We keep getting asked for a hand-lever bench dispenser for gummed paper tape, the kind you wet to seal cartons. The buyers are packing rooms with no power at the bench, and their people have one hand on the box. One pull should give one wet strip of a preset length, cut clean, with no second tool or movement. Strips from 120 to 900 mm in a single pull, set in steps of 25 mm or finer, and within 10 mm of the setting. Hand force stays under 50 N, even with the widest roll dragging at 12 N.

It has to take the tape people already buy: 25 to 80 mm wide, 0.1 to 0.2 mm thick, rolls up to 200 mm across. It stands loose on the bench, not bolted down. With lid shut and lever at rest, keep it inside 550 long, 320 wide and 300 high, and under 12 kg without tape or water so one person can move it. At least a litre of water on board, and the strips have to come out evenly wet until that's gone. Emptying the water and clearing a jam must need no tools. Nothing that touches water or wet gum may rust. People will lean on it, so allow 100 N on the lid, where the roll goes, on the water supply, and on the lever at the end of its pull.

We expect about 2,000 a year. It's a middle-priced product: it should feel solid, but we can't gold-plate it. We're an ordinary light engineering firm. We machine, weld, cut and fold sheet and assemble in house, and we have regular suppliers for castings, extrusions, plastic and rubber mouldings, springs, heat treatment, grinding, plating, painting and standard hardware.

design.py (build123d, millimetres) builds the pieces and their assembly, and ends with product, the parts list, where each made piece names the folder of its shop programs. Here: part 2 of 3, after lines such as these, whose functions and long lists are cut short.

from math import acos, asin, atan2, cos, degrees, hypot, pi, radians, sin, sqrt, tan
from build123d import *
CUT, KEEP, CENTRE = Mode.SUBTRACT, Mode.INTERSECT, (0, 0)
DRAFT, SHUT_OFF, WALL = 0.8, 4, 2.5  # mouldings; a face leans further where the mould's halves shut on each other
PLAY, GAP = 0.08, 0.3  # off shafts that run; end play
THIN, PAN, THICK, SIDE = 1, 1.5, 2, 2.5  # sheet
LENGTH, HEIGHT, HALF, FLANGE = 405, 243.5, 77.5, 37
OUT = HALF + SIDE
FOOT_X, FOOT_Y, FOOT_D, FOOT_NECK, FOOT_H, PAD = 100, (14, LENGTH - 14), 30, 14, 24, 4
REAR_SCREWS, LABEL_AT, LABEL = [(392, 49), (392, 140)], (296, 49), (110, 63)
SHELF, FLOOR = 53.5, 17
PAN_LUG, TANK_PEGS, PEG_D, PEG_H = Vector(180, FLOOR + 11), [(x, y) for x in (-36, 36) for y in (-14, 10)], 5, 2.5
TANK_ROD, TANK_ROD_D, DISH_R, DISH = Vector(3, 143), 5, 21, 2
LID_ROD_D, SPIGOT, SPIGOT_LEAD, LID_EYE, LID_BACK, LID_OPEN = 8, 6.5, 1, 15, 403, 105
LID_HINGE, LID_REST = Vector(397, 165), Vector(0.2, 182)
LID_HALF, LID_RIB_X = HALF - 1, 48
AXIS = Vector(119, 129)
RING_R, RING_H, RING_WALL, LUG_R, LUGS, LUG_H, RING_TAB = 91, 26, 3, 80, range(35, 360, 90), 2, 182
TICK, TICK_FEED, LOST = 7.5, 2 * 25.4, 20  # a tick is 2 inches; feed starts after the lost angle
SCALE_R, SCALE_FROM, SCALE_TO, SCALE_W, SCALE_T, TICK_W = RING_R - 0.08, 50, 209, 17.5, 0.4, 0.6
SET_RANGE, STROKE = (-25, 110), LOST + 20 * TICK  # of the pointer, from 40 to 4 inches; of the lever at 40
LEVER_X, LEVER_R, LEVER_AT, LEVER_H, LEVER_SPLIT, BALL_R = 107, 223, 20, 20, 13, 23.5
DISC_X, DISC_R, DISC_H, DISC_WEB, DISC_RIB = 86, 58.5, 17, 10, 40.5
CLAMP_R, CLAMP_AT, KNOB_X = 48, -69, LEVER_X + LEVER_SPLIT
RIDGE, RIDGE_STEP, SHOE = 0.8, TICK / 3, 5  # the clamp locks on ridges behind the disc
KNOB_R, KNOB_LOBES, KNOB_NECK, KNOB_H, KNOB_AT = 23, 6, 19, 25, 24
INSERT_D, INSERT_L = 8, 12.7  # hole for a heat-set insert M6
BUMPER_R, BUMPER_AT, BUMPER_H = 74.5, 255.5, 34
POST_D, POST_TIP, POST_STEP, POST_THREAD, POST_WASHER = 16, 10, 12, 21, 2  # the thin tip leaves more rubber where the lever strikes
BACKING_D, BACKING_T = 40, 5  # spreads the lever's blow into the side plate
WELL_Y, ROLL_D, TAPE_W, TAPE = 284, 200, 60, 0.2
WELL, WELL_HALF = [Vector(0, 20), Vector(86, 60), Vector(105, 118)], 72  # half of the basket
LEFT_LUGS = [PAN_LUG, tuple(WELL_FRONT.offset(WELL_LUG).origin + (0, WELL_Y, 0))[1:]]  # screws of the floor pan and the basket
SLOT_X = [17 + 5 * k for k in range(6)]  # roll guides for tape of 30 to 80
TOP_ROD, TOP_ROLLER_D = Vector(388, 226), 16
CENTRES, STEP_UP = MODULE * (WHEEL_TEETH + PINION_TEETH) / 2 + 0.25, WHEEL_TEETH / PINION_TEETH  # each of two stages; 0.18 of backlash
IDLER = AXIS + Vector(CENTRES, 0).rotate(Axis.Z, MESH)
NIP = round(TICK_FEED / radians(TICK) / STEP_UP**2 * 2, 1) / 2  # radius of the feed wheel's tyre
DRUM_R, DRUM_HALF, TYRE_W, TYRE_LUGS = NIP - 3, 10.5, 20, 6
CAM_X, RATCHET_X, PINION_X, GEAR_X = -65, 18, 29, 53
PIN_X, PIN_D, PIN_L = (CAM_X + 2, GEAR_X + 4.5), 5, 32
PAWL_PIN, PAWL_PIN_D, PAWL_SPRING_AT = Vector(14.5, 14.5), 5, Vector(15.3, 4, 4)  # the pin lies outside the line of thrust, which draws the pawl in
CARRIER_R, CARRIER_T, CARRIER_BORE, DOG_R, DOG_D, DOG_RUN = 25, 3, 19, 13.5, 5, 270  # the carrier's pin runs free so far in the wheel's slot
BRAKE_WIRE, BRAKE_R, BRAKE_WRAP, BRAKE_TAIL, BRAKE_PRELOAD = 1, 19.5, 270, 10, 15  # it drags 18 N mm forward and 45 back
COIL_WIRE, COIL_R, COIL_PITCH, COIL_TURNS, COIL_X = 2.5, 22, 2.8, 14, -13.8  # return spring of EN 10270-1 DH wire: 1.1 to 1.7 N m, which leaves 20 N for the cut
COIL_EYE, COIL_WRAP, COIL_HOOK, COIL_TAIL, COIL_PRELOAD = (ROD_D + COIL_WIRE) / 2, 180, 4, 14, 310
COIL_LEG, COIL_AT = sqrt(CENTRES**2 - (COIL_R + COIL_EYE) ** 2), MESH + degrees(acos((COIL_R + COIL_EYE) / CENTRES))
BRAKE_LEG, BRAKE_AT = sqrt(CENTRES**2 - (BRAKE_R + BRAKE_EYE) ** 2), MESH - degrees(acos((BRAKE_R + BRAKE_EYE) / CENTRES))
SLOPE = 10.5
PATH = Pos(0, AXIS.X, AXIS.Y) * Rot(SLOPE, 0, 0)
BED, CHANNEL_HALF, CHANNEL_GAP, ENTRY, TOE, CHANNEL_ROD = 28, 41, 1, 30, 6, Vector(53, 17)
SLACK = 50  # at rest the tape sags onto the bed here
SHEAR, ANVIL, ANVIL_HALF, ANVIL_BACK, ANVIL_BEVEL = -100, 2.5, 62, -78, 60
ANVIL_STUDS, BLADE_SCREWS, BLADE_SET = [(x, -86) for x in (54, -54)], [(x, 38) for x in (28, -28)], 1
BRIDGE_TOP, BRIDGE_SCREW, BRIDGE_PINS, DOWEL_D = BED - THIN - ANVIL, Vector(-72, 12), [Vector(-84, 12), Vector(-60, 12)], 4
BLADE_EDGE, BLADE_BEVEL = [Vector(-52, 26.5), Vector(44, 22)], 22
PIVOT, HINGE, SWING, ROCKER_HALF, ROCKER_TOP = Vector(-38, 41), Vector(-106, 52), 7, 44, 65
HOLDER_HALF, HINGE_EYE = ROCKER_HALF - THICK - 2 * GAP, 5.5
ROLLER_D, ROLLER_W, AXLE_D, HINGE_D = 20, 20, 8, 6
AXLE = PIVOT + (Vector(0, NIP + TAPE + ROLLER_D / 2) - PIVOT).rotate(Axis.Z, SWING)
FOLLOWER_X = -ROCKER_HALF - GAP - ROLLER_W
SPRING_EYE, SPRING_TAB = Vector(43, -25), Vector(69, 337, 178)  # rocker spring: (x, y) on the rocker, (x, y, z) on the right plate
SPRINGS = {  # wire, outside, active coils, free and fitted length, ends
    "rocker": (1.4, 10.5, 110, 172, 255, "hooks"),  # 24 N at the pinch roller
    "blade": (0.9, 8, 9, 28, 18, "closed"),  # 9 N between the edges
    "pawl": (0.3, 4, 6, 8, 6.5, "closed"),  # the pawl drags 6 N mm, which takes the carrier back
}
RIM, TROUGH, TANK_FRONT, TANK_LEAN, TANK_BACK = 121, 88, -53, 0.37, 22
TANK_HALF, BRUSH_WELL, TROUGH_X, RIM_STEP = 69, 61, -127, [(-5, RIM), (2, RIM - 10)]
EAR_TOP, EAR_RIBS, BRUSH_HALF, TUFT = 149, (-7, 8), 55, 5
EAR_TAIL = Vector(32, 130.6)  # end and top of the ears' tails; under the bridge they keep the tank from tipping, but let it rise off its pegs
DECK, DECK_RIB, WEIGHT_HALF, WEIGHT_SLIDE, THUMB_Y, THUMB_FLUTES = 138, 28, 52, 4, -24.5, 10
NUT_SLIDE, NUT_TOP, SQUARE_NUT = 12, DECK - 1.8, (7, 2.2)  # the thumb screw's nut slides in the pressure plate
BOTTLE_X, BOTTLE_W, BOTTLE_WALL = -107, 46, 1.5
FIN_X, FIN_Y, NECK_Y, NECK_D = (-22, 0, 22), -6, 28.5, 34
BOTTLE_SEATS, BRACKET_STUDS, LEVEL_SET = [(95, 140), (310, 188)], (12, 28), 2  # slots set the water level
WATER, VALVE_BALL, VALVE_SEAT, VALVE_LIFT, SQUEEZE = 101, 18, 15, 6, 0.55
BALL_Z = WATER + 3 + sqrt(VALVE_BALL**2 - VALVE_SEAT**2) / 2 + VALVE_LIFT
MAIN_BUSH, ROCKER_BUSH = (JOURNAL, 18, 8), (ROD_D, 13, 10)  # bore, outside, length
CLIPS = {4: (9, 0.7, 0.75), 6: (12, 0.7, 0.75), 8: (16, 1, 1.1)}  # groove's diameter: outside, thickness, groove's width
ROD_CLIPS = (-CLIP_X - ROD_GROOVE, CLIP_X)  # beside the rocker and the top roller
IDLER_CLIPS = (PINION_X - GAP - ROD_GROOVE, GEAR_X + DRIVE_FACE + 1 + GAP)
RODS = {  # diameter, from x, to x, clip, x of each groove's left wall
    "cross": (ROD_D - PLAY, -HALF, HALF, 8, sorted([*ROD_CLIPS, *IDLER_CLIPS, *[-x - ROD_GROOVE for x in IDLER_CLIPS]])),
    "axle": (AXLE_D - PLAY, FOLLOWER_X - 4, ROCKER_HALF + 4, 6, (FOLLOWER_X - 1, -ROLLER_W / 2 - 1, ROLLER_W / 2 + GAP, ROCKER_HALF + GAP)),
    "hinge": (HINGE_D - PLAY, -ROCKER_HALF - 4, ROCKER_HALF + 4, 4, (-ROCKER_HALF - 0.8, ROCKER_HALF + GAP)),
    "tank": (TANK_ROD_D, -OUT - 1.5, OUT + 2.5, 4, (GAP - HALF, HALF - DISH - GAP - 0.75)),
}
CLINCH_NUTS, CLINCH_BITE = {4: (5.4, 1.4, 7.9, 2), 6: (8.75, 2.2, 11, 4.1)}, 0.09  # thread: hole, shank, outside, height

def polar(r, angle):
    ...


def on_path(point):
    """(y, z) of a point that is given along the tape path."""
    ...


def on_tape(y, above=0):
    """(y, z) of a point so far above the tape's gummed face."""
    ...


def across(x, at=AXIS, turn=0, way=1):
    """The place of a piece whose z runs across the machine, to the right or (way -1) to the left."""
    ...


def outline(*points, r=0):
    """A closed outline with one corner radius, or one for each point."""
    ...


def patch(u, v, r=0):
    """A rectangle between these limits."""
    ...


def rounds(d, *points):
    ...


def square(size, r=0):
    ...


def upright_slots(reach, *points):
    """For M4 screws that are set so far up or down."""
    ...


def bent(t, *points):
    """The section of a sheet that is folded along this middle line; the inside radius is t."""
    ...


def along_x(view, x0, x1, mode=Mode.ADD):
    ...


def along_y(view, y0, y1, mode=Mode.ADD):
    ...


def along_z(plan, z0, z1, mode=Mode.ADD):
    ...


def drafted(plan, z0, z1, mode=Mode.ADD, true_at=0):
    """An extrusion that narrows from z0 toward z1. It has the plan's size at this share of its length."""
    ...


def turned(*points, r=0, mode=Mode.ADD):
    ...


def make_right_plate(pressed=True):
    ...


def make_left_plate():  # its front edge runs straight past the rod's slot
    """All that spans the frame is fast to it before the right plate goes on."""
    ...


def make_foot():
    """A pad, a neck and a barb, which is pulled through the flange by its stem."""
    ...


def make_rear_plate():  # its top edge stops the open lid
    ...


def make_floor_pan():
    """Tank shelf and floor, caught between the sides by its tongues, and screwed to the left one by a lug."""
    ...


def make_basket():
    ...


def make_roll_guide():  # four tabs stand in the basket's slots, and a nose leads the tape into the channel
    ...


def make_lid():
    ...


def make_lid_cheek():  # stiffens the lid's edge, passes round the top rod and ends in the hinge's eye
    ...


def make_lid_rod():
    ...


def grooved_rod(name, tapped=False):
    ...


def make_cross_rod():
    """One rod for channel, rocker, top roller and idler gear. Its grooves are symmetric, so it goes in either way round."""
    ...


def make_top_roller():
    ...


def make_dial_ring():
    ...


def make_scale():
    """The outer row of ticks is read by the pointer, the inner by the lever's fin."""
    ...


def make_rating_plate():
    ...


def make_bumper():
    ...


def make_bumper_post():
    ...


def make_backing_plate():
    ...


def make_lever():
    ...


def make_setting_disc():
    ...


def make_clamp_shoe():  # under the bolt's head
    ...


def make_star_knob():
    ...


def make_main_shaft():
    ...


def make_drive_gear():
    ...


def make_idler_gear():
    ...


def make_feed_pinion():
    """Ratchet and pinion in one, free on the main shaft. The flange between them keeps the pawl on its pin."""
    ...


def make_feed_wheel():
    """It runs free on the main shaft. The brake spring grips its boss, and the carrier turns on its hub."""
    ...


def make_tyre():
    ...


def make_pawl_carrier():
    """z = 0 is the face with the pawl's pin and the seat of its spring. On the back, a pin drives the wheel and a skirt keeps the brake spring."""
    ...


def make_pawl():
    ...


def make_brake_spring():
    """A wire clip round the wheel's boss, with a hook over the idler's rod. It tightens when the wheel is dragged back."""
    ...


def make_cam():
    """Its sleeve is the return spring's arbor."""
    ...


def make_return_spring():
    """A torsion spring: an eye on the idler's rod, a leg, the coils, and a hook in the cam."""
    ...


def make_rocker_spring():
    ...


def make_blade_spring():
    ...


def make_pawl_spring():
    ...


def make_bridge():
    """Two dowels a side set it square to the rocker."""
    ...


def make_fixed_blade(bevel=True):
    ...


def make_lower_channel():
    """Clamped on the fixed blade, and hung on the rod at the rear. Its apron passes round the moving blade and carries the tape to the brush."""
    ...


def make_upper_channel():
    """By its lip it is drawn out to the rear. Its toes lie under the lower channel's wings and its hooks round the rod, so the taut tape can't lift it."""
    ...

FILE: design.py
def make_rocker():
    """Pinch roller and cam roller behind the pivot, the blade holder before it."""
    x, z, front, eye = ROCKER_HALF - THICK / 2, ROCKER_TOP, SHEAR + THICK + SPRINGS["blade"][4], SPRING_EYE
    nose = [(front, HINGE.Y + HINGE_EYE), HINGE + (-HINGE_EYE, HINGE_EYE), HINGE - (HINGE_EYE, HINGE_EYE), HINGE + (14, -HINGE_EYE)]
    cheek = [(front, z + 2), *nose, PIVOT + (-14, -10.5), PIVOT + (4, -10.5), (8.5, 37), (8.5, 52), (-40, 56), (-40, z + 2)]
    with BuildPart() as rocker:
        along_y(bent(THICK, (-x, BED), (-x, z), (x, z), (x, BED)), HINGE.X - 10, 10)
        along_x(outline(*cheek, r=[0, 2, 5, 5, 10, 20, 20, 7, 7, 2, 0]), -ROCKER_HALF, ROCKER_HALF, KEEP)
        for d, at in ((ROCKER_BUSH[1], PIVOT), (AXLE_D, AXLE), (HINGE_D, HINGE)):
            along_x(rounds(d, at), -ROCKER_HALF, ROCKER_HALF, CUT)
        with BuildSketch(Plane.XY.offset(z - THICK / 2)):
            add(patch((-2.4, 2.4), (SHEAR - 3, front), r=[2, 2, 0, 0]))  # carries the blade spring, and passes through the holder
            add(outline((10, -40), (37, -40), (37, -37), (eye.X + 4, -37), (eye.X + 4, eye.Y), (25, eye.Y), r=[0, 0, 1.5, 2, 2, 5]))
            add(rounds(3, eye - (0, 4)), mode=CUT)  # takes the rocker spring's hook
        extrude(amount=THICK)
    return rocker.part


def make_roller():
    with BuildPart() as roller:
        along_z(rounds(ROLLER_D, CENTRE), 0, ROLLER_W)
        chamfer(roller.edges().filter_by(GeomType.CIRCLE), 0.3)
        Hole((AXLE_D + 0.1) / 2)
    return roller.part


def make_roller_axle():
    return grooved_rod("axle")


def make_hinge_pin():
    return grooved_rod("hinge")


def make_blade_holder():
    """A spring behind its top presses the blade against the fixed one. It is hinged before the edge, so that the cut does so too."""
    x, y, top, w = HOLDER_HALF - THICK / 2, SHEAR + THICK / 2, ROCKER_TOP + 5, HOLDER_HALF - 6
    with BuildPart() as holder:
        along_z(bent(THICK, (-x, HINGE.X - HINGE_EYE), (-x, y), (x, y), (x, HINGE.X - HINGE_EYE)), HINGE.Y - HINGE_EYE, HINGE.Y + HINGE_EYE)
        fillet(holder.edges().filter_by(Axis.X).group_by(Axis.Y)[0], 4)
        along_y(outline((-w, 32), (w, 32), (w, 60), (8, top), (-8, top), (-w, 60), r=2), SHEAR, SHEAR + THICK)
        along_x(rounds(HINGE_D, HINGE), -HOLDER_HALF, HOLDER_HALF, CUT)
        along_y(rounds(4.5, *BLADE_SCREWS) + patch((-3, 3), (ROCKER_TOP - 2.2, ROCKER_TOP + 1.6), r=0.5), SHEAR, SHEAR + THICK, CUT)
    return holder.part


def make_moving_blade(bevel=True):
    """A raked edge runs without a break into the horn, which keeps the lifted blade on the fixed one. Slots set its depth. z = 0 is the shear face."""
    a, b = BLADE_EDGE
    edge = (b - a).normalized()
    with BuildPart() as blade:
        along_z(outline(a, b + edge * 2, (b.X + 3, 14), (-a.X, 14), (-a.X, 37), (36, 45), (-36, 45), (a.X, 37), r=[0] + [2] * 7), 0, THICK)
        along_z(upright_slots(BLADE_SET, *BLADE_SCREWS), 0, THICK, CUT)
        if bevel:
            with BuildSketch(Plane(a - edge, edge.rotate(Axis.Z, 90), edge)):
                Polygon((0, 0), (THICK / tan(radians(BLADE_BEVEL)), THICK), (0, THICK))
            extrude(amount=(b - a).length + 1, mode=CUT)
    return blade.part


# ---------------------------------------------------------------- wetting
def tank_front(z, inset):
    return TANK_FRONT + TANK_LEAN * (RIM - z) + inset * hypot(1, TANK_LEAN)


def tank_form(inset):
    """The tank's outside (0) or its room (WALL)."""
    with BuildPart() as form:
        for left, right, lean, back, set_back, floor in (
            (-BRUSH_WELL, BRUSH_WELL, 0.06, TANK_BACK - 6, 0, SHELF),
            (-TANK_HALF, TANK_HALF, 0.015, TANK_BACK, 24, SHELF),  # wider rear
            (TROUGH_X, -30, 0.03, TANK_BACK - 6, 0, TROUGH),  # side trough
            (BOTTLE_X - 23, BOTTLE_X + 23, 0.03, NECK_Y + 23, 52, TROUGH),  # well for the bottle's neck
        ):
            plans = []
            for z in (floor + inset, RIM):
                side, rear = inset + lean * (RIM - z), inset + 0.015 * (RIM - z)
                plans.append(Pos(0, 0, z) * patch((left + side, right - side), (tank_front(z, inset) + set_back, back - rear), r=4 - inset))
            loft(plans, ruled=True)
    return form.part


def rim_dip():
    """What the trough's rim leaves free under the bottle."""
    low = RIM_STEP[1][1]
    with BuildPart() as dip:
        along_x(outline(*RIM_STEP, (90, low), (90, RIM)), TROUGH_X - 40, 0)
        split(bisect_by=Plane((-OUT, 0, low), z_dir=(-1, 0, tan(radians(SHUT_OFF)))))  # the mould shuts on this step
    return dip.part


def make_tank():
    """Its pegs stand in the shelf, and the rod lies in its ears. With bottle and pressure plate off: raise the rod, lift the tank off its pegs and draw it forward."""
    (y, z, _), r = TANK_ROD, TANK_ROD_D / 2 + 0.1

    def ear_plan(grow, back):
        wall = patch((TANK_HALF - WALL - grow, TANK_HALF + grow), (-25 - grow, back))
        return wall + [patch((TANK_HALF, TANK_HALF + 3 + grow), (y - 1 - grow, y + 1 + grow)) for y in EAR_RIBS]

    with BuildPart() as tank:
        add(tank_form(0))
        add(tank_form(WALL), mode=CUT)
        add(rim_dip(), mode=CUT)
        with BuildPart():  # ears, with a notch for the pressure plate's tab
            drafted(ear_plan(0, EAR_TAIL.X), RIM, EAR_TOP)
            along_x(outline((-26, 140), (-23, 140), (-22.8, 129), (-17, 129), (-16.8, 137), (-9, EAR_TOP), (-26, EAR_TOP)), 0, OUT, CUT)
            seat = [(y - r - 0.1, EAR_TOP), (y - r, z - r + 0.1), (y + r, z - r + 0.1), (y + r + 0.06, z + 2), (y + r + 1.2, z + 2)]
            above_tail = [(TANK_BACK - 1.7, EAR_TAIL.Y), (EAR_TAIL.X + 1, EAR_TAIL.Y), (EAR_TAIL.X + 1, EAR_TOP)]
            along_x(outline(*seat, *above_tail, r=[0, 2.4, 2.4, 0, 0, 0, 0, 0]), 0, OUT, CUT)  # a ramp lifts the rod into its seat
            mirror(about=Plane.YZ)
        drafted(ear_plan(0.5, TANK_BACK - 7.5).mirror(Plane.YZ), TROUGH + 1, RIM)  # carries the left ear
        drafted(rounds(PEG_D, *TANK_PEGS), SHELF, SHELF - PEG_H)
        for x in FIN_X:  # fins back the brush
            drafted(patch((x - 1.3, x + 1.3), (FIN_Y, TANK_BACK - 1.6)), SHELF + 1, TROUGH + 4)
        for turn in (0, 90):  # a cross lifts the valve's ball; water runs down its corners while air goes up
            place = Pos(BOTTLE_X, NECK_Y) * Rot(0, 0, turn)
            loft([place * Pos(0, 0, z) * patch((-w, w), (-t, t)) for z, w, t in ((TROUGH + 1, 6, 1.1), (BALL_Z - VALVE_BALL / 2, 2.5, 0.9))])
    return tank.part


def make_tank_rod():
    return grooved_rod("tank")


SOLE = [(-57, on_tape(-41, TAPE)[1]), on_tape(-41, TAPE), on_tape(-12, TAPE), on_tape(-5, 2)]  # of the pressure plate; its rear leads the tape in


def saddle():  # the mould shuts on its ends, across the rod's slot
    inner, outer, low, top = 56, TANK_HALF - WALL - GAP, SOLE[-1][1], TANK_ROD.Y + 5
    lean = (top - low) * tan(radians(SHUT_OFF))
    with BuildPart() as block:
        drafted(patch((0, TANK_HALF), (-5.6, TANK_ROD.X + 5.3)), low, top)
        along_y(outline((inner, low), (outer, low), (outer - lean, top), (inner + lean, top)), -10, 10, KEEP)
    return block.part


def nut_groove(mode=Mode.ADD):  # open below, where the nut goes in
    w = SQUARE_NUT[0] / 2 + 0.3
    drafted(patch((-w, w), (THUMB_Y - NUT_SLIDE - w - 0.3, THUMB_Y + w + 0.3)), RIM + 6, NUT_TOP, mode)


def make_pressure_plate():
    """It hangs on the tank rod by two saddles and lies on the tape; the tabs stand in the notches of the tank's ears."""
    (y, z, _), r, low = TANK_ROD, TANK_ROD_D / 2 + 0.1, 127
    with BuildPart() as plate:
        along_x(outline(*SOLE, *[(y, z + WALL) for y, z in SOLE[::-1]]), 0, BRUSH_WELL)
        along_x(outline(on_tape(-21, TAPE), on_tape(-18, TAPE), on_tape(-18, TAPE + WALL), on_tape(-21, TAPE + WALL)), 0, TANK_HALF)
        drafted(patch((WEIGHT_HALF + GAP, WEIGHT_HALF + GAP + WALL), (-55.5, -6)), low, DECK + 1)  # guides the weight
        drafted(patch((DECK_RIB - 1, DECK_RIB + 1), (-54.5, -6)), low, DECK)  # carries it
        along_x(outline((-58, 133.5), (-54, 133.5), (-46, DECK), (-58, DECK)), DECK_RIB - 1, DECK_RIB + 1, CUT)
        drafted(patch((-5, WEIGHT_HALF + 1), (-55.3, -53.2)), low, 133.5)  # front rim
        drafted(patch((-5, BRUSH_WELL - 0.2), (-8, -5.1)), low, 159.5)  # back wall
        drafted(patch((DECK_RIB - 0.5, DECK_RIB + 0.5), (-9, -7.2)), 160, 150, CUT)  # a fine seam
        add(saddle())
        along_x(outline((y - r - 0.2, low), (y - r, z + r), (y + r, z + r), (y + r + 0.2, low), r=[0, r, r, 0]), 0, TANK_HALF, CUT)
        split(bisect_by=Plane.YZ)
        mirror(about=Plane.YZ)
        drafted(patch((-6, 6), (THUMB_Y - NUT_SLIDE - 6.3, THUMB_Y + 6.3), r=2), low, DECK)  # track of the thumb screw
        nut_groove(CUT)
        along_z(patch((-2.2, 2.2), (THUMB_Y - NUT_SLIDE - 2, THUMB_Y + 2), r=2), low, DECK, CUT)
        along_x(outline((SOLE[0][0], RIM), *SOLE, (SOLE[-1][0], RIM)), -OUT, OUT, CUT)
    return plate.part


def make_weight():
    y, z = -7.9 - SIDE / 2, DECK + SIDE / 2
    with BuildPart() as weight:
        along_x(bent(SIDE, (-46, z), (y, z), (y, 156)), -WEIGHT_HALF, WEIGHT_HALF)
        fillet(weight.edges().filter_by(Axis.Y).group_by(Axis.Z)[-1] + weight.edges().filter_by(Axis.Z).group_by(Axis.Y)[0], 2)
        with BuildSketch(Plane.XY.offset(DECK)):
            SlotArc(Edge.make_line((0, -39), (0, THUMB_Y + WEIGHT_SLIDE - 0.25)), 4.5)
        extrude(amount=SIDE, mode=CUT)
    return weight.part

def bottle_form(inset):
    """The bottle's outside (0) or its room (BOTTLE_WALL)."""
    ((y0, z0), (y1, z1)), shoulder, neck = BOTTLE_SEATS, WATER + 14, NECK_D / 2 - inset
    underside = [(5, shoulder), (52, shoulder), (y0 - 20, z0), (y0 + 20, z0), (y1 - 20, z1), (360, z1)]  # it falls to the neck over two seats
    with BuildPart() as form:
        with BuildSketch() as side:
            add(outline(*underside, (360, 260), (135, 249), (5, 205), r=7))
            offset(amount=-inset)
        drafted(side.sketch, 0, BOTTLE_W / 2 - inset)
        fillet(form.edges().group_by(Axis.Z)[-1], 5 - inset)
        mirror(about=Plane.XY)
        along_y(rounds(2 * neck, (NECK_Y, 0)), WATER + 2, shoulder + 3)
        with Locations(Plane((NECK_Y, shoulder + 0.4 * inset, 0), z_dir=(0, 1, 0))):
            Cone(neck, neck + 4, 4)
    return form.part


def make_bottle():
    with BuildPart() as bottle:
        add(bottle_form(0))
        add(bottle_form(BOTTLE_WALL), mode=CUT)
    return bottle.part

def make_valve_plug():
    """A slanted spout that lets air in, a seat, a tab to pull it out by, and ribs whose nibs keep the ball. Only its bead is squeezed."""
    r, seat, top = NECK_D / 2 - BOTTLE_WALL, VALVE_SEAT / 2, 25
    guide = VALVE_BALL / 2 + SQUEEZE + 0.1  # the ribs clear the ball even if the wall gives way by the whole squeeze
    bead = [(r + SQUEEZE, 2), (r + SQUEEZE, 8), (r - 0.6, 10)]
    with BuildPart() as plug:
        turned((seat, -6), (seat + 2, -6), (seat + 2, 0), (seat, 0))
        split(bisect_by=Plane((0, 0, -3), z_dir=(0, 1, 4)))
        turned((seat, 0), (NECK_D / 2 + 1, 0), (NECK_D / 2 + 1, 2), *bead, (r - 0.9, top), (r - 2.7, top), (r - 2.7, 3), (seat, 3))
        along_z(patch((-8, 8), (-NECK_D - 3, -r), r=[6, 6, 0, 0]), 0, 2)
        with BuildPart(mode=Mode.PRIVATE) as rib:
            along_y(outline((guide, 2), (r - 2, 2), (r - 2, top), (guide, top), (VALVE_BALL / 2 - 1.1, top - 3), (guide, top - 6)), -0.9, 0.9)
        with PolarLocations(0, 6):
            add(rib.part)
    return plug.part


def make_bottle_bracket():
    x0, x1 = -SIDE / 2, OUT + BOTTLE_X - BOTTLE_W / 2 - 1 - SIDE / 2
    with BuildPart() as bracket:
        along_y(bent(SIDE, (x0, 36), (x0, -SIDE / 2), (x1, -SIDE / 2), (x1, 36)), -12, 12)
        fillet(bracket.edges().filter_by(Axis.X).group_by(Axis.Z)[-1], 4)
        along_x(rounds(4, *[(0, z) for z in BRACKET_STUDS]), -SIDE, 0, CUT)
    return bracket.part


# ---------------------------------------------------------------- bought
def make_screw(d, length):
    head, high = {4: (8, 3.1), 5: (9.5, 3.7), 6: (12, 4.6)}[d]
    with BuildPart() as screw:
        turned((0, -length), (d / 2, -length), (d / 2, 0), (head / 2, 0), (head / 2, high), (0, high), r=[0, 0, 0, 0, 0.6 * high, 0])
        with Locations((0, 0, high)):
            Box(d, d / 5, high, mode=CUT)
            Box(d / 5, d, high, mode=CUT)
    return screw.part


def make_lock_nut(d):
    flats, body, high = {4: (7, 3.2, 5), 6: (10, 5.2, 7), 8: (13, 6.8, 9.2)}[d]
    with BuildPart() as nut:
        with BuildSketch():
            RegularPolygon(flats / 2, 6, major_radius=False)
        extrude(amount=body)
        turned((0, body), (0.47 * flats, body), (0.4 * flats, high), (0, high))
        Hole(d / 2)
    return nut.part


def make_square_nut():
    with BuildPart() as nut:
        along_z(square(SQUARE_NUT[0]) - rounds(4, CENTRE), -SQUARE_NUT[1], 0)
    return nut.part


def make_clinch_nut(d):
    hole, shank, outside, high = CLINCH_NUTS[d]
    r = (hole + CLINCH_BITE) / 2
    with BuildPart() as nut:
        turned((d / 2, -shank), (r, -shank), (r, 0), (outside / 2, 0), (outside / 2, high), (d / 2, high))
    return nut.part


def make_clinch_stud(length=12):
    r = (4 + CLINCH_BITE) / 2
    with BuildPart() as stud:
        turned((0, -0.6), (2.9, -0.6), (2.9, 0), (r, 0), (r, THICK), (2, THICK), (2, length), (0, length))
    return stud.part


def make_sleeve(bore, outside, z0, z1):
    with BuildPart() as sleeve:
        turned((bore / 2, z0), (outside / 2, z0), (outside / 2, z1), (bore / 2, z1))
    return sleeve.part


def make_bush(bore, outside, length):
    lip, seat = (outside - bore) / 2, (outside + 0.04) / 2  # an s7 press fit
    with BuildPart() as bush:
        turned((bore / 2, -lip), (outside / 2 + lip, -lip), (outside / 2 + lip, 0), (seat, 0), (seat, length - lip), (bore / 2, length - lip))
    return bush.part


def make_clip(groove):
    outside, t, _ = CLIPS[groove]
    with BuildPart() as clip:
        add(make_sleeve(groove, outside, 0, t))
        along_z(patch((0, outside), (-0.42 * groove, 0.42 * groove)), 0, t, CUT)
    return clip.part


def make_clamp_bolt():
    with BuildPart() as bolt:
        turned((0, -3.3), (4, -3), (8, -0.8), (8, 0), (3, 0), (3, 40), (0, 40))
        along_z(patch((-3, 3), (-3, 3)), 0, 4)
    return bolt.part


def make_thumb_screw():
    with BuildPart() as screw:
        turned((0, -8), (2, -8), (2, 0), (6.5, 0), (6.5, 4), (10, 4), (9.5, 15), (0, 15.5), r=[0, 0, 0, 0, 0, 1, 1.5, 0])
        with PolarLocations(10.6, THUMB_FLUTES):
            Hole(2)
    return screw.part


def make_brush():
    floor, front = SHELF + WALL, tank_front(TROUGH, WALL)
    with BuildPart() as brush:
        along_x(outline((tank_front(floor, WALL), floor), (FIN_Y - 0.2, floor), (FIN_Y - 0.2, TROUGH), (front, TROUGH)), 1 - BRUSH_HALF, BRUSH_HALF - 1)
        along_x(outline((front + 1, TROUGH), (front + 31, TROUGH), on_tape(-20, -5), on_tape(-31), on_tape(-51)), -BRUSH_HALF, BRUSH_HALF)
        with Locations((0, -40, 130)), GridLocations(TUFT, 1, 2 * BRUSH_HALF // TUFT - 1, 1):
            Box(0.4, 60, 30, mode=CUT)
    return brush.part


def make_tape(y0, y1):
    with BuildPart() as tape:
        along_z(patch((-TAPE_W / 2, TAPE_W / 2), (y0, y1)), NIP, NIP + TAPE)
    return tape.part


def make_tape_roll():
    """The roll, and its web: up round the top roller, forward over the roll and down between the guides' noses."""
    slope = WELL[1] - WELL[0]
    centre = Vector(WELL_Y, WELL[0].Y + (ROLL_D + THIN) / 2 * slope.length / slope.X)
    big, small, entry = ROLL_D / 2 + 0.6, TOP_ROLLER_D / 2 + TAPE, on_path((SLACK + 6, NIP + TAPE / 2))
    heading = lambda way, side: degrees(atan2(way.Y, way.X) + asin(side / way.length))
    up, over, down = heading(centre - entry, big), heading(TOP_ROD - centre, small - big), heading(centre - TOP_ROD, big - 1 - small)
    with BuildPart() as roll:
        with BuildSketch() as side:
            with BuildLine():
                web = FilletPolyline(on_path((SLACK, NIP + TAPE / 2)), entry, centre + polar(big, up + 90), radius=8)
                web = JernArc(web @ 1, web % 1, big, over - up)
                web = Line(web @ 1, TOP_ROD + polar(small, over + 90))
                web = JernArc(web @ 1, web % 1, small, down - over)
                Line(web @ 1, centre + polar(big - 1, down + 90))
            trace(line_width=TAPE)
            add(rounds(ROLL_D, centre))
            add(rounds(38, centre), mode=CUT)
        along_x(side.sketch, -TAPE_W / 2, TAPE_W / 2)
    return roll.part


if __name__ == "__main__":
    BOTH = (1, -1)  # right, left
    CROSS_RODS = [on_path(CHANNEL_ROD), on_path(PIVOT), TOP_ROD, IDLER]
    CLAMP, POST = AXIS + polar(CLAMP_R, CLAMP_AT), AXIS + polar(BUMPER_R, BUMPER_AT)
    HOOK = (PATH * Pos(SPRING_EYE + (0, 0.6, ROCKER_TOP))).position
    COIL = across(COIL_X, AXIS, -COIL_AT, -1)
    BLADE = PATH * Location(Plane.XZ.offset(-SHEAR))
    BLADE_SPRING = PATH * Pos(0, SHEAR + THICK, ROCKER_TOP) * Rot(-90, 0, 0)
    PAWL_SPRING = across(RATCHET_X) * Pos(PAWL_SPRING_AT) * Rot(0, 90, 0)
    LUG_AT, STUD_AT = [AXIS + polar(LUG_R, a) for a in LUGS], [(y, z + up) for y, z in BOTTLE_SEATS for up in BRACKET_STUDS]
    m4x12, m5x10, m6x10 = make_screw(4, 12), make_screw(5, 10), make_screw(6, 10)
    m4_nut, m8_nut = make_lock_nut(4), make_lock_nut(8)
    assembly = Compound(children=[
        Pos(HALF, 0, 0) * make_right_plate(),  # Right plate-1
        Pos(-HALF, 0, 0) * make_left_plate(),  # Left plate-1
        *[Pos(s * FOOT_X, y, 0) * make_foot() for s in BOTH for y in FOOT_Y],  # Foot
        make_rear_plate(),  # Rear plate-1
        *[across(s * OUT, at, 0, s) * m6x10 for s in BOTH for at in REAR_SCREWS],  # Rear screw
        *[across(s * (HALF - SIDE), at, 0, -s) * make_clinch_nut(6) for s in BOTH for at in REAR_SCREWS],  # Rear nut
        make_floor_pan(),  # Floor pan-1
        Pos(0, WELL_Y, 0) * make_basket(),  # Basket-1
        *[across(-OUT, at, 0, -1) * m4x12 for at in LEFT_LUGS],  # Lug screw
        *[across(t - HALF, at) * m4_nut for t, at in zip((PAN, THIN), LEFT_LUGS)],  # Lug nut
        *[Pos(s * SLOT_X[3], WELL_Y, 0) * make_roll_guide() for s in BOTH],  # Roll guide
        make_lid(),  # Lid-1
        *[Pos(s * (LID_HALF - SIDE / 2), 0, 0) * make_lid_cheek() for s in BOTH],  # Lid cheek
        *[across(0, at) * make_lid_rod() for at in (LID_HINGE, LID_REST)],  # Lid rod
        *[across(-OUT, at, 0, -1) * m5x10 for at in (LID_HINGE, LID_REST)],  # Lid screw
        *[across(0, at) * make_cross_rod() for at in CROSS_RODS],  # Cross rod
        *[across(s * OUT, at, 0, s) * m5x10 for s in BOTH for at in CROSS_RODS[:2]],  # Rod screw
        *[across(s * OUT, IDLER, 0, s) * m5x10 for s in BOTH],  # Idler screw
        *[across(s * OUT, TOP_ROD, 0, s) * m5x10 for s in BOTH],  # Top screw
        *[across(x + 0.05, at, -90) * make_clip(8) for at, grooves in ((on_path(PIVOT), ROD_CLIPS), (TOP_ROD, ROD_CLIPS), (IDLER, IDLER_CLIPS)) for x in grooves],  # Rod clip
        across(0, TOP_ROD) * make_top_roller(),  # Top roller-1
        *[PATH * across(s * ROCKER_HALF, PIVOT, 0, -s) * make_bush(*ROCKER_BUSH) for s in BOTH],  # Small bush
        *[across(s * HALF, AXIS, 0, s) * make_bush(*MAIN_BUSH) for s in BOTH],  # Main bush
        across(OUT) * make_dial_ring(),  # Dial ring-1
        *[across(OUT + LUG_H, at) * m4x12 for at in LUG_AT],  # Ring screw
        *[across(HALF, at, 0, -1) * m4_nut for at in LUG_AT],  # Ring nut
        across(OUT + RING_H - 0.6 - SCALE_W) * make_scale(),  # Scale-1
        across(OUT, LABEL_AT) * make_rating_plate(),  # Rating plate-1
        across(OUT, POST) * make_sleeve(8.4, 24, 0, POST_WASHER),  # Post washer-1
        across(HALF - BACKING_T, POST) * make_backing_plate(),  # Backing plate-1
        across(OUT + POST_WASHER, POST) * make_bumper_post(),  # Bumper post-1
        across(HALF - BACKING_T, POST, 0, -1) * m8_nut,  # Post nut-1
        across(OUT + POST_WASHER, POST, BUMPER_AT) * make_bumper(),  # Bumper-1
        across(OUT + POST_WASHER + BUMPER_H, POST) * m6x10,  # Bumper screw-1
        across(0) * make_main_shaft(),  # Main shaft-1
        *[across(x) * Rot(0, 90, 0) * Pos(0, 0, -PIN_L / 2) * make_sleeve(PIN_D - 2, PIN_D, 0, PIN_L) for x in PIN_X],  # Cross pin
        across(CAM_X) * make_cam(),  # Cam-1
        across(GEAR_X) * make_drive_gear(),  # Drive gear-1
        across(LEVER_X) * make_lever(),  # Lever-1
        across(KNOB_X) * make_sleeve(8.4, 16, 0, 1.6),  # Lever washer-1
        across(KNOB_X + 1.6) * m8_nut,  # Lever nut-1
        across(DISC_X) * make_setting_disc(),  # Setting disc-1
        across(DISC_X) * make_clamp_shoe(),  # Clamp shoe-1
        across(DISC_X + DISC_WEB - SHOE, CLAMP, CLAMP_AT) * make_clamp_bolt(),  # Clamp bolt-1
        across(KNOB_X, CLAMP, KNOB_AT) * make_star_knob(),  # Star knob-1
        across(KNOB_X, CLAMP, 0, -1) * make_sleeve(6, INSERT_D + CLINCH_BITE, -INSERT_L, 0),  # Knob insert-1
        COIL * make_return_spring(),  # Return spring-1
        across(PINION_X, IDLER) * make_idler_gear(),  # Idler gear-1
        across(RATCHET_X) * make_feed_pinion(),  # Feed pinion-1
        across(0) * make_feed_wheel(),  # Feed wheel-1
        across(0) * make_tyre(),  # Tyre-1
        across(DRUM_HALF + GAP + BRAKE_WIRE / 2, AXIS, BRAKE_AT) * make_brake_spring(),  # Brake spring-1
        across(RATCHET_X) * make_pawl_carrier(),  # Pawl carrier-1
        across(RATCHET_X + GAP) * make_pawl(),  # Pawl-1
        PAWL_SPRING * make_pawl_spring(),  # Pawl spring-1
        PATH * make_bridge(),  # Bridge-1
        *[PATH * across(s * OUT, BRIDGE_SCREW, 0, s) * m4x12 for s in BOTH],  # Bridge screw
        *[PATH * across(s * (HALF - THICK), BRIDGE_SCREW, 0, -s) * make_clinch_nut(4) for s in BOTH],  # Bridge nut
        *[PATH * across(s * OUT, at, 0, s) * make_sleeve(DOWEL_D - 1.6, DOWEL_D, -8, 0) for s in BOTH for at in BRIDGE_PINS],  # Bridge pin
        *[PATH * Pos(x, y, BRIDGE_TOP - THICK) * make_clinch_stud() for x, y in ANVIL_STUDS],  # Channel stud
        PATH * make_fixed_blade(),  # Fixed blade-1
        PATH * make_lower_channel(),  # Lower channel-1
        PATH * make_upper_channel(),  # Upper channel-1
        *[PATH * Pos(x, y, BED) * m4_nut for x, y in ANVIL_STUDS],  # Channel nut
        PATH * make_rocker(),  # Rocker-1
        PATH * across(0, AXLE) * make_roller_axle(),  # Roller axle-1
        *[PATH * across(x + 0.02, AXLE, -90) * make_clip(6) for x in RODS["axle"][4]],  # Axle clip
        *[PATH * across(x, AXLE) * make_roller() for x in (-ROLLER_W / 2, FOLLOWER_X)],  # Roller
        PATH * across(0, HINGE) * make_hinge_pin(),  # Hinge pin-1
        *[PATH * across(x + 0.02, HINGE, -90) * make_clip(4) for x in RODS["hinge"][4]],  # Hinge clip
        PATH * make_blade_holder(),  # Blade holder-1
        BLADE * make_moving_blade(),  # Moving blade-1
        *[BLADE * Pos(x, z, THICK) * m4x12 for x, z in BLADE_SCREWS],  # Blade screw
        *[BLADE * Pos(x, z, -THICK) * Rot(180, 0, 0) * m4_nut for x, z in BLADE_SCREWS],  # Blade nut
        BLADE_SPRING * make_blade_spring(),  # Blade spring-1
        Location(Plane(HOOK, z_dir=SPRING_TAB - HOOK)) * make_rocker_spring(),  # Rocker spring-1
        make_tank(),  # Tank-1
        across(0, TANK_ROD) * make_tank_rod(),  # Tank rod-1
        *[across(x + 0.02, TANK_ROD, -90) * make_clip(4) for x in RODS["tank"][4]],  # Tank clip
        make_brush(),  # Brush-1
        make_pressure_plate(),  # Pressure plate-1

        Pos(0, THUMB_Y, NUT_TOP) * make_square_nut(),  # Weight nut-1
        make_weight(),  # Weight-1
        Pos(0, THUMB_Y, DECK + SIDE) * make_thumb_screw(),  # Thumb screw-1
        across(BOTTLE_X, CENTRE) * make_bottle(),  # Bottle-1
        Pos(BOTTLE_X, NECK_Y, WATER) * make_valve_plug(),  # Valve plug-1
        Pos(BOTTLE_X, NECK_Y, BALL_Z) * Sphere(VALVE_BALL / 2),  # Valve ball-1
        *[Pos(-OUT, y, z) * make_bottle_bracket() for y, z in BOTTLE_SEATS],  # Bottle bracket
        *[across(-OUT - SIDE, at) * make_clinch_stud() for at in STUD_AT],  # Bracket stud
        *[across(-HALF, at) * m4_nut for at in STUD_AT],  # Bracket nut
        make_tape_roll(),  # Tape roll-1
        PATH * make_tape(SHEAR + 1, SLACK - 0.5),  # Tape leader-1
        PATH * make_tape(-205, SHEAR - 3),  # Tape strip-1
    ])

    X, Y, Z = Vector(1, 0, 0), Vector(0, 1, 0), Vector(0, 0, 1)

    AHEAD, UP = (v.rotate(Axis.X, SLOPE) for v in (-Y, Z))
    BLUE, BLACK, WHITE, ZINC, STEEL, DARK = "#1759d1 paint", "black plastic", "white plastic", "zinc steel", "stainless steel", "blackened steel"
    MADE = {  # material, finish: pieces
        ("structural steel S355", BLUE): ["Right plate", "Left plate", "Rear plate", "Lid cheek", "Bottle bracket"],
        ("steel DC01", BLUE): ["Lid"],
        ("steel DC01", "black paint"): ["Basket"],
        ("steel DC01", ZINC): ["Bridge", "Rocker", "Blade holder"],
        ("mild steel S235", ZINC): ["Backing plate"],
        ("galvanised steel DX51D", ZINC): ["Floor pan", "Roll guide"],
        ("stainless steel 304", STEEL): ["Lower channel", "Upper channel", "Weight", "Blade spring"],
        ("free-cutting steel 11SMnPb30", ZINC): ["Cross rod", "Roller axle", "Hinge pin", "Bumper post", "Main shaft"],
        ("free-cutting steel 11SMnPb30", BLUE): ["Lid rod"],
        ("stainless steel 420", STEEL): ["Fixed blade", "Moving blade"],
        ("spring steel", "steel"): ["Return spring", "Rocker spring", "Pawl spring", "Brake spring"],
        ("brass C360", "brass"): ["Tank rod"],
        ("aluminium 5052-H32", "aluminium"): ["Rating plate"],
        ("ABS", BLACK): ["Dial ring", "Tank", "Pressure plate"],
        ("PA6-GF30", BLACK): ["Lever", "Setting disc", "Clamp shoe", "Star knob", "Idler gear", "Pawl carrier"],
        ("acetal (POM)", WHITE): ["Drive gear", "Feed pinion", "Feed wheel", "Roller", "Top roller"],
        ("PA6", WHITE): ["Pawl", "Cam"],
        ("HDPE", WHITE): ["Bottle"],
        ("PET", WHITE): ["Scale"],
        ("rubber NR", "black rubber"): ["Foot"],
        ("rubber NBR", "black rubber"): ["Bumper"],
        ("TPE", "black rubber"): ["Tyre"],
        ("rubber EPDM", "black rubber"): ["Valve plug"],
    }
    STANDARD = {  # size, finish: pieces
        ("ISO7045 M4x12", DARK): ["Ring screw", "Bridge screw", "Lug screw"], ("ISO7045 M4x12", STEEL): ["Blade screw"],
        ("ISO7045 M5x10", DARK): ["Rod screw"], ("ISO7045 M5x10", ZINC): ["Top screw", "Lid screw", "Idler screw"], ("ISO7045 M6x10", ZINC): ["Rear screw", "Bumper screw"],  # set with thread lock
        ("ISO10511 M4", ZINC): ["Ring nut", "Channel nut", "Blade nut", "Bracket nut", "Lug nut"],
        ("ISO7040 M8", ZINC): ["Post nut", "Lever nut"], ("ISO7089 M8", ZINC): ["Lever washer"],
        ("DIN6799 8", DARK): ["Rod clip"], ("DIN6799 6", DARK): ["Axle clip"], ("DIN6799 4", STEEL): ["Hinge clip", "Tank clip"],
    }
    KRAFT = {"bought": "gummed kraft tape 60 mm", "material": "card", "finish": "#d2a86e paper", "prop": True}
    SHOWN = LOST + 3 * TICK  # a strip of 6 inches
    FREED = {"clamp": 540, "bolt": -1.2}

    def fed(pull):
        return radians(pull * STEP_UP**2 - DOG_RUN) * NIP

    def one(*names):
        return [f"{name}-1" for name in names]

    def some(name, *numbers):
        return [f"{name}-{n}" for n in numbers]

    def spot(place, *local):
        return (place * Pos(*local)).position

    def thread(d, pitch, z0, z1, male=True):
        return [{"male": male, "d": d, "pitch": pitch, "from": [0, 0, z0], "to": [0, 0, z1]}]

    def joint(name, kind, on, moves, at, axis, **more):
        return {"name": name, "type": kind, "on": on, "moves": moves, "at": at, "axis": axis, **more}

    def hinge(name, on, moves, at, x=0, **more):
        return joint(name, "hinge", on, moves, [x, at.X, at.Y], X, **more)

    def put(copies, way, travel=30):
        return {"put": copies, "from": way, "travel": travel}

    def group(name, first, *steps):
        return {"group": name, "steps": [{"put": one(first)}, *steps]}

    product = {
        "name": "Lever dispenser for gummed tape",
        "yearly": 2000,
        "pieces": {
            **{name: {"folder": name.lower().replace(" ", "_"), "material": material, "finish": finish} for (material, finish), names in MADE.items() for name in names},
            **{name: {"bought": size, "finish": finish} for (size, finish), names in STANDARD.items() for name in names},
            "Main bush": {"bought": "flanged sintered bush ISO 2795 12x18x8", "material": "sintered bronze", "finish": "bronze"},
            "Small bush": {"bought": "flanged sintered bush 10x13x10", "material": "sintered bronze", "finish": "bronze"},
            "Cross pin": {"bought": "slotted spring pin ISO 8752 5x32", "material": "spring steel", "finish": DARK},
            "Bridge pin": {"bought": "slotted spring pin ISO 8752 4x8", "material": "spring steel", "finish": DARK},
            "Knob insert": {"bought": "heat-set insert M6 x 12.7, 8.7 over its knurl", "material": "brass C360", "finish": "brass", "threads": thread(6, 1, -INSERT_L, 0, male=False)},
            "Weight nut": {"bought": "square nut DIN 562 M4 A2", "material": "stainless steel 304", "finish": STEEL, "threads": thread(4, 0.7, -SQUARE_NUT[1], 0, male=False)},
            "Post washer": {"bought": "large washer ISO 7093 8.4x24x2", "material": "mild steel S235", "finish": DARK},
            **{name: {"bought": f"self-clinching nut M{d}", "material": "cold-heading steel C10C", "finish": ZINC, "threads": thread(d, pitch, -CLINCH_NUTS[d][1], CLINCH_NUTS[d][3], male=False)}
               for name, d, pitch in (("Rear nut", 6, 1), ("Bridge nut", 4, 0.7))},
            **{name: {"bought": "self-clinching stud M4x12", "material": "bolt steel 23MnB4", "finish": ZINC, "threads": thread(4, 0.7, SIDE, 12)} for name in ("Channel stud", "Bracket stud")},
            "Clamp bolt": {"bought": "carriage bolt DIN 603 M6x40", "material": "bolt steel 23MnB4", "finish": ZINC, "threads": thread(6, 1, 22, 40)},
            "Thumb screw": {"bought": "stainless thumb screw M4x8 with fluted plastic head 20", "finish": BLACK, "grams": 6, "threads": thread(4, 0.7, 0, -8)},
            "Valve ball": {"bought": "stainless steel ball 18", "material": "stainless steel 316", "finish": STEEL},
            "Brush": {"bought": "moistening brush 110 x 30, natural bristle", "finish": "#d9c27a plastic", "grams": 90},
            "Tape roll": {**KRAFT, "grams": 1400}, "Tape leader": KRAFT, "Tape strip": KRAFT,  # roll and leader are one web, and the roll turns
        },
        "bodies": {
            "frame": one("Left plate"),
            "lever": [*one("Lever", "Main shaft", "Cam", "Drive gear", "Lever washer", "Lever nut"), *some("Cross pin", 1, 2)],
            "disc": one("Setting disc"), "bolt": one("Clamp bolt", "Clamp shoe"), "knob": one("Star knob", "Knob insert"),
            "idler": one("Idler gear"), "pinion": one("Feed pinion"), "carrier": one("Pawl carrier", "Pawl spring"), "wheel": one("Feed wheel", "Tyre"), "pawl": one("Pawl"),
            "rocker": [*one("Rocker", "Roller axle", "Hinge pin", "Blade spring"), *some("Small bush", 1, 2), *some("Axle clip", 1, 2, 3, 4), *some("Hinge clip", 1, 2)],
            "pinch roller": ["Roller-1"], "cam roller": ["Roller-2"], "blade": [*one("Blade holder", "Moving blade"), *some("Blade screw", 1, 2), *some("Blade nut", 1, 2)],
            "top roller": one("Top roller"), "lid": ["Lid-1", *some("Lid cheek", 1, 2)],
            "presser": one("Pressure plate"), "nut": one("Weight nut"), "weight": one("Weight"), "thumb screw": one("Thumb screw"),
            "bottle": one("Bottle", "Valve plug"), "ball": one("Valve ball"), "leader": one("Tape leader"), "strip": one("Tape strip"),
        },
        "joins": [
            ["Main bush-1", "Right plate-1", "press"], ["Main bush-2", "Left plate-1", "press"],
            *[[bush, "Rocker-1", "press"] for bush in some("Small bush", 1, 2)],
            *[[f"Foot-{n}", "Right plate-1" if n < 3 else "Left plate-1", "snap"] for n in (1, 2, 3, 4)],
            *[[pin, "Main shaft-1", "press"] for pin in some("Cross pin", 1, 2)],
            *[[f"Bridge pin-{n}", copy, "press"] for n in (1, 2, 3, 4) for copy in ("Bridge-1", "Right plate-1" if n < 3 else "Left plate-1")],
            ["Upper channel-1", "Bridge-1", "rests"], ["Upper channel-1", "Cross rod-1", "rests"], ["Tank rod-1", "Tank-1", "rests"],
            *[[copy, "Basket-1", "rests"] for copy in ("Roll guide-1", "Roll guide-2", "Tape roll-1")],
            *[[f"Rear nut-{n}", "Rear plate-1", "press"] for n in (1, 2, 3, 4)],  # nuts and studs are clinched
            *[[copy, "Bridge-1", "press"] for copy in some("Channel stud", 1, 2) + some("Bridge nut", 1, 2)],
            *[[f"Bracket stud-{n}", f"Bottle bracket-{(n + 1) // 2}", "press"] for n in (1, 2, 3, 4)],
            *[[cheek, "Lid-1", "weld"] for cheek in some("Lid cheek", 1, 2)],  # short TIG stitches, not a full seam
            ["Scale-1", "Dial ring-1", "glue"], ["Rating plate-1", "Right plate-1", "glue"],
            ["Knob insert-1", "Star knob-1", "press"],
            ["Tyre-1", "Feed wheel-1", "overmould"], ["Valve plug-1", "Bottle-1", "press"], ["Tank-1", "Floor pan-1", "rests"], ["Brush-1", "Tank-1", "rests"],
        ],
        "joints": [
            hinge("pull", "frame", "lever", AXIS, range=[0, STROKE], after={"length": SET_RANGE[0]}),
            joint("bolt", "slide", "lever", "bolt", [LEVER_X, CLAMP.X, CLAMP.Y], X, range=[FREED["bolt"], 0], after={"clamp": FREED["clamp"]}),  # the ridges push the loosened shoe back
            joint("clamp", "screw", "bolt", "knob", [KNOB_X, CLAMP.X, CLAMP.Y], X, range=[0, 11 * 360], pitch=1, comes_out=True),
            hinge("length", "lever", "disc", AXIS, DISC_X, range=SET_RANGE, after=FREED, holds_by=one("Clamp shoe", "Setting disc")),  # it locks at every third of a tick
            hinge("idler", "frame", "idler", IDLER, PINION_X),
            hinge("feed", "frame", "pinion", AXIS, PINION_X),
            # the slip of one return; it has no end, and the pawl locks the other way
            hinge("freewheel", "pinion", "carrier", AXIS, RATCHET_X, range=[0, (STROKE - LOST) * STEP_UP**2], after={"pull": LOST}),
            hinge("pawl", "carrier", "pawl", AXIS + PAWL_PIN, RATCHET_X, range=[0, 8]),
            hinge("lost motion", "carrier", "wheel", AXIS, range=[-DOG_RUN, 0], holds_by=one("Brake spring", "Feed wheel")),  # the wheel stands while the pin runs along its slot
            hinge("rocker", "frame", "rocker", on_path(PIVOT), range=[-SWING, 0]),  # it swings until the pinch roller lies on the tape
            hinge("pinch roller", "rocker", "pinch roller", on_path(AXLE)),
            hinge("cam roller", "rocker", "cam roller", on_path(AXLE), CAM_X),
            hinge("blade", "rocker", "blade", on_path(HINGE), range=[0, 7]),
            hinge("top roller", "frame", "top roller", TOP_ROD),
            hinge("lid", "frame", "lid", LID_HINGE, range=[-LID_OPEN, 0], holds_by="hand"),
            hinge("presser", "frame", "presser", TANK_ROD, range=[-14, 0], lifts_off=True),
            joint("nut", "slide", "presser", "nut", [0, THUMB_Y, NUT_TOP], -Y, range=[0, NUT_SLIDE], after={"thumb screw": 180}, holds_by=one("Weight nut", "Pressure plate")),
            joint("thumb screw", "screw", "nut", "thumb screw", [0, THUMB_Y, DECK], Z, range=[0, 8 * 360], pitch=0.7, comes_out=True),
            joint("weight", "slide", "nut", "weight", [0, THUMB_Y, DECK], -Y, range=[0, WEIGHT_SLIDE], after={"thumb screw": 180}, holds_by=one("Thumb screw", "Weight")),
            joint("bottle", "slide", "frame", "bottle", [BOTTLE_X, NECK_Y, WATER], Z, range=[0, 45], loose=True),
            joint("valve", "slide", "bottle", "ball", [BOTTLE_X, NECK_Y, BALL_Z], Z, range=[-VALVE_LIFT, 3]),
            joint("tape", "slide", "frame", "leader", spot(PATH, 0, 0, NIP), AHEAD, range=[0, fed(STROKE)], after={"pull": LOST}, comes_out=True),
            joint("strip", "slide", "frame", "strip", spot(PATH, 0, -160, NIP), AHEAD, range=[0, 320], loose=True),
        ],
        "stops": [
            {"joint": "pull", "at": 0, "between": one("Lever", "Bumper")},
            {"joint": "pull", "at": STROKE, "between": one("Setting disc", "Bumper")},
            *[{"joint": "length", "at": end, "between": one("Setting disc", "Clamp bolt")} for end in SET_RANGE],
            *[{"joint": "lost motion", "at": end, "between": one("Feed wheel", "Pawl carrier")} for end in (-DOG_RUN, 0)],
            {"joint": "lid", "at": 0, "between": ["Lid-1", "Lid rod-2"]},
            {"joint": "lid", "at": -LID_OPEN, "between": one("Lid", "Rear plate")},
            {"joint": "presser", "at": -14, "between": one("Pressure plate", "Tank")},
            *[{"joint": "nut", "at": end, "between": one("Thumb screw", "Pressure plate")} for end in (0, NUT_SLIDE)],
            {"joint": "weight", "at": 0, "between": one("Weight", "Pressure plate")},
            {"joint": "weight", "at": WEIGHT_SLIDE, "between": one("Weight", "Thumb screw")},
        ],
        "couples": [
            {"follows": "idler", "drive": "pull", "ratio": -STEP_UP, "between": one("Idler gear", "Drive gear")},
            {"follows": "feed", "drive": "idler", "ratio": -STEP_UP, "between": one("Feed pinion", "Idler gear")},
        ],
        "followers": [
            {"joint": "rocker", "between": ["Roller-2", "Cam-1"], "toward": -1},
            {"joint": "blade", "between": one("Moving blade", "Fixed blade"), "toward": 1},
            {"joint": "pawl", "between": one("Pawl", "Feed pinion"), "toward": -1},
            {"joint": "valve", "between": one("Valve ball", "Tank"), "toward": -1},
        ],
        "springs": [
            {"copy": "Return spring-1", "from": ["frame", spot(COIL, COIL_R, COIL_LEG, 0)],
             "to": ["lever", spot(COIL, COIL_R, -COIL_HOOK, COIL_TURNS * COIL_PITCH + COIL_HOOK + COIL_TAIL)]},
            {"copy": "Rocker spring-1", "from": ["rocker", HOOK], "to": ["frame", SPRING_TAB]},
            {"copy": "Blade spring-1", "from": ["blade", BLADE_SPRING.position], "to": ["rocker", spot(BLADE_SPRING, 0, 0, SPRINGS["blade"][4])]},
            {"copy": "Pawl spring-1", "from": ["pawl", PAWL_SPRING.position], "to": ["carrier", spot(PAWL_SPRING, 0, 0, SPRINGS["pawl"][4])]},
        ],
        "order": [
            # the left side and what spans the frame
            {"put": one("Left plate")}, put(["Main bush-2"], X), put(some("Foot", 3, 4), -Z),
            *[{"group": f"bracket {n}", "steps": [{"put": some("Bottle bracket", n)}, put(some("Bracket stud", 2 * n - 1, 2 * n), -X, 15)]} for n in (1, 2)],
            put(["@bracket 1"], -X), put(["@bracket 2"], -X), put(some("Bracket nut", 1, 2, 3, 4), X),
            put(["Cross rod-4"], X), put(["Idler screw-2"], -X), put(one("Floor pan", "Basket"), X), put(some("Lug screw", 1, 2), -X), put(some("Lug nut", 1, 2), X),
            group("rear", "Rear plate", put(some("Rear nut", 1, 2), -X), put(some("Rear nut", 3, 4), X)), put(["@rear"], Y), put(some("Rear screw", 3, 4), -X),
            # drive
            group("wheel", "Feed wheel", put(one("Tyre"), X), put(one("Brake spring"), X)),
            group("carrier", "Pawl carrier", put(one("Pawl"), X), put(one("Pawl spring"), X)),
            group("shaft", "Main shaft", put(["Cross pin-1"], Y), put(one("Cam"), X, 220), put(one("Return spring"), X, 220),
                  put(["@wheel"], X, 160), put(["@carrier"], X, 130), put(one("Feed pinion"), X, 130), put(["Cross pin-2"], Y)),
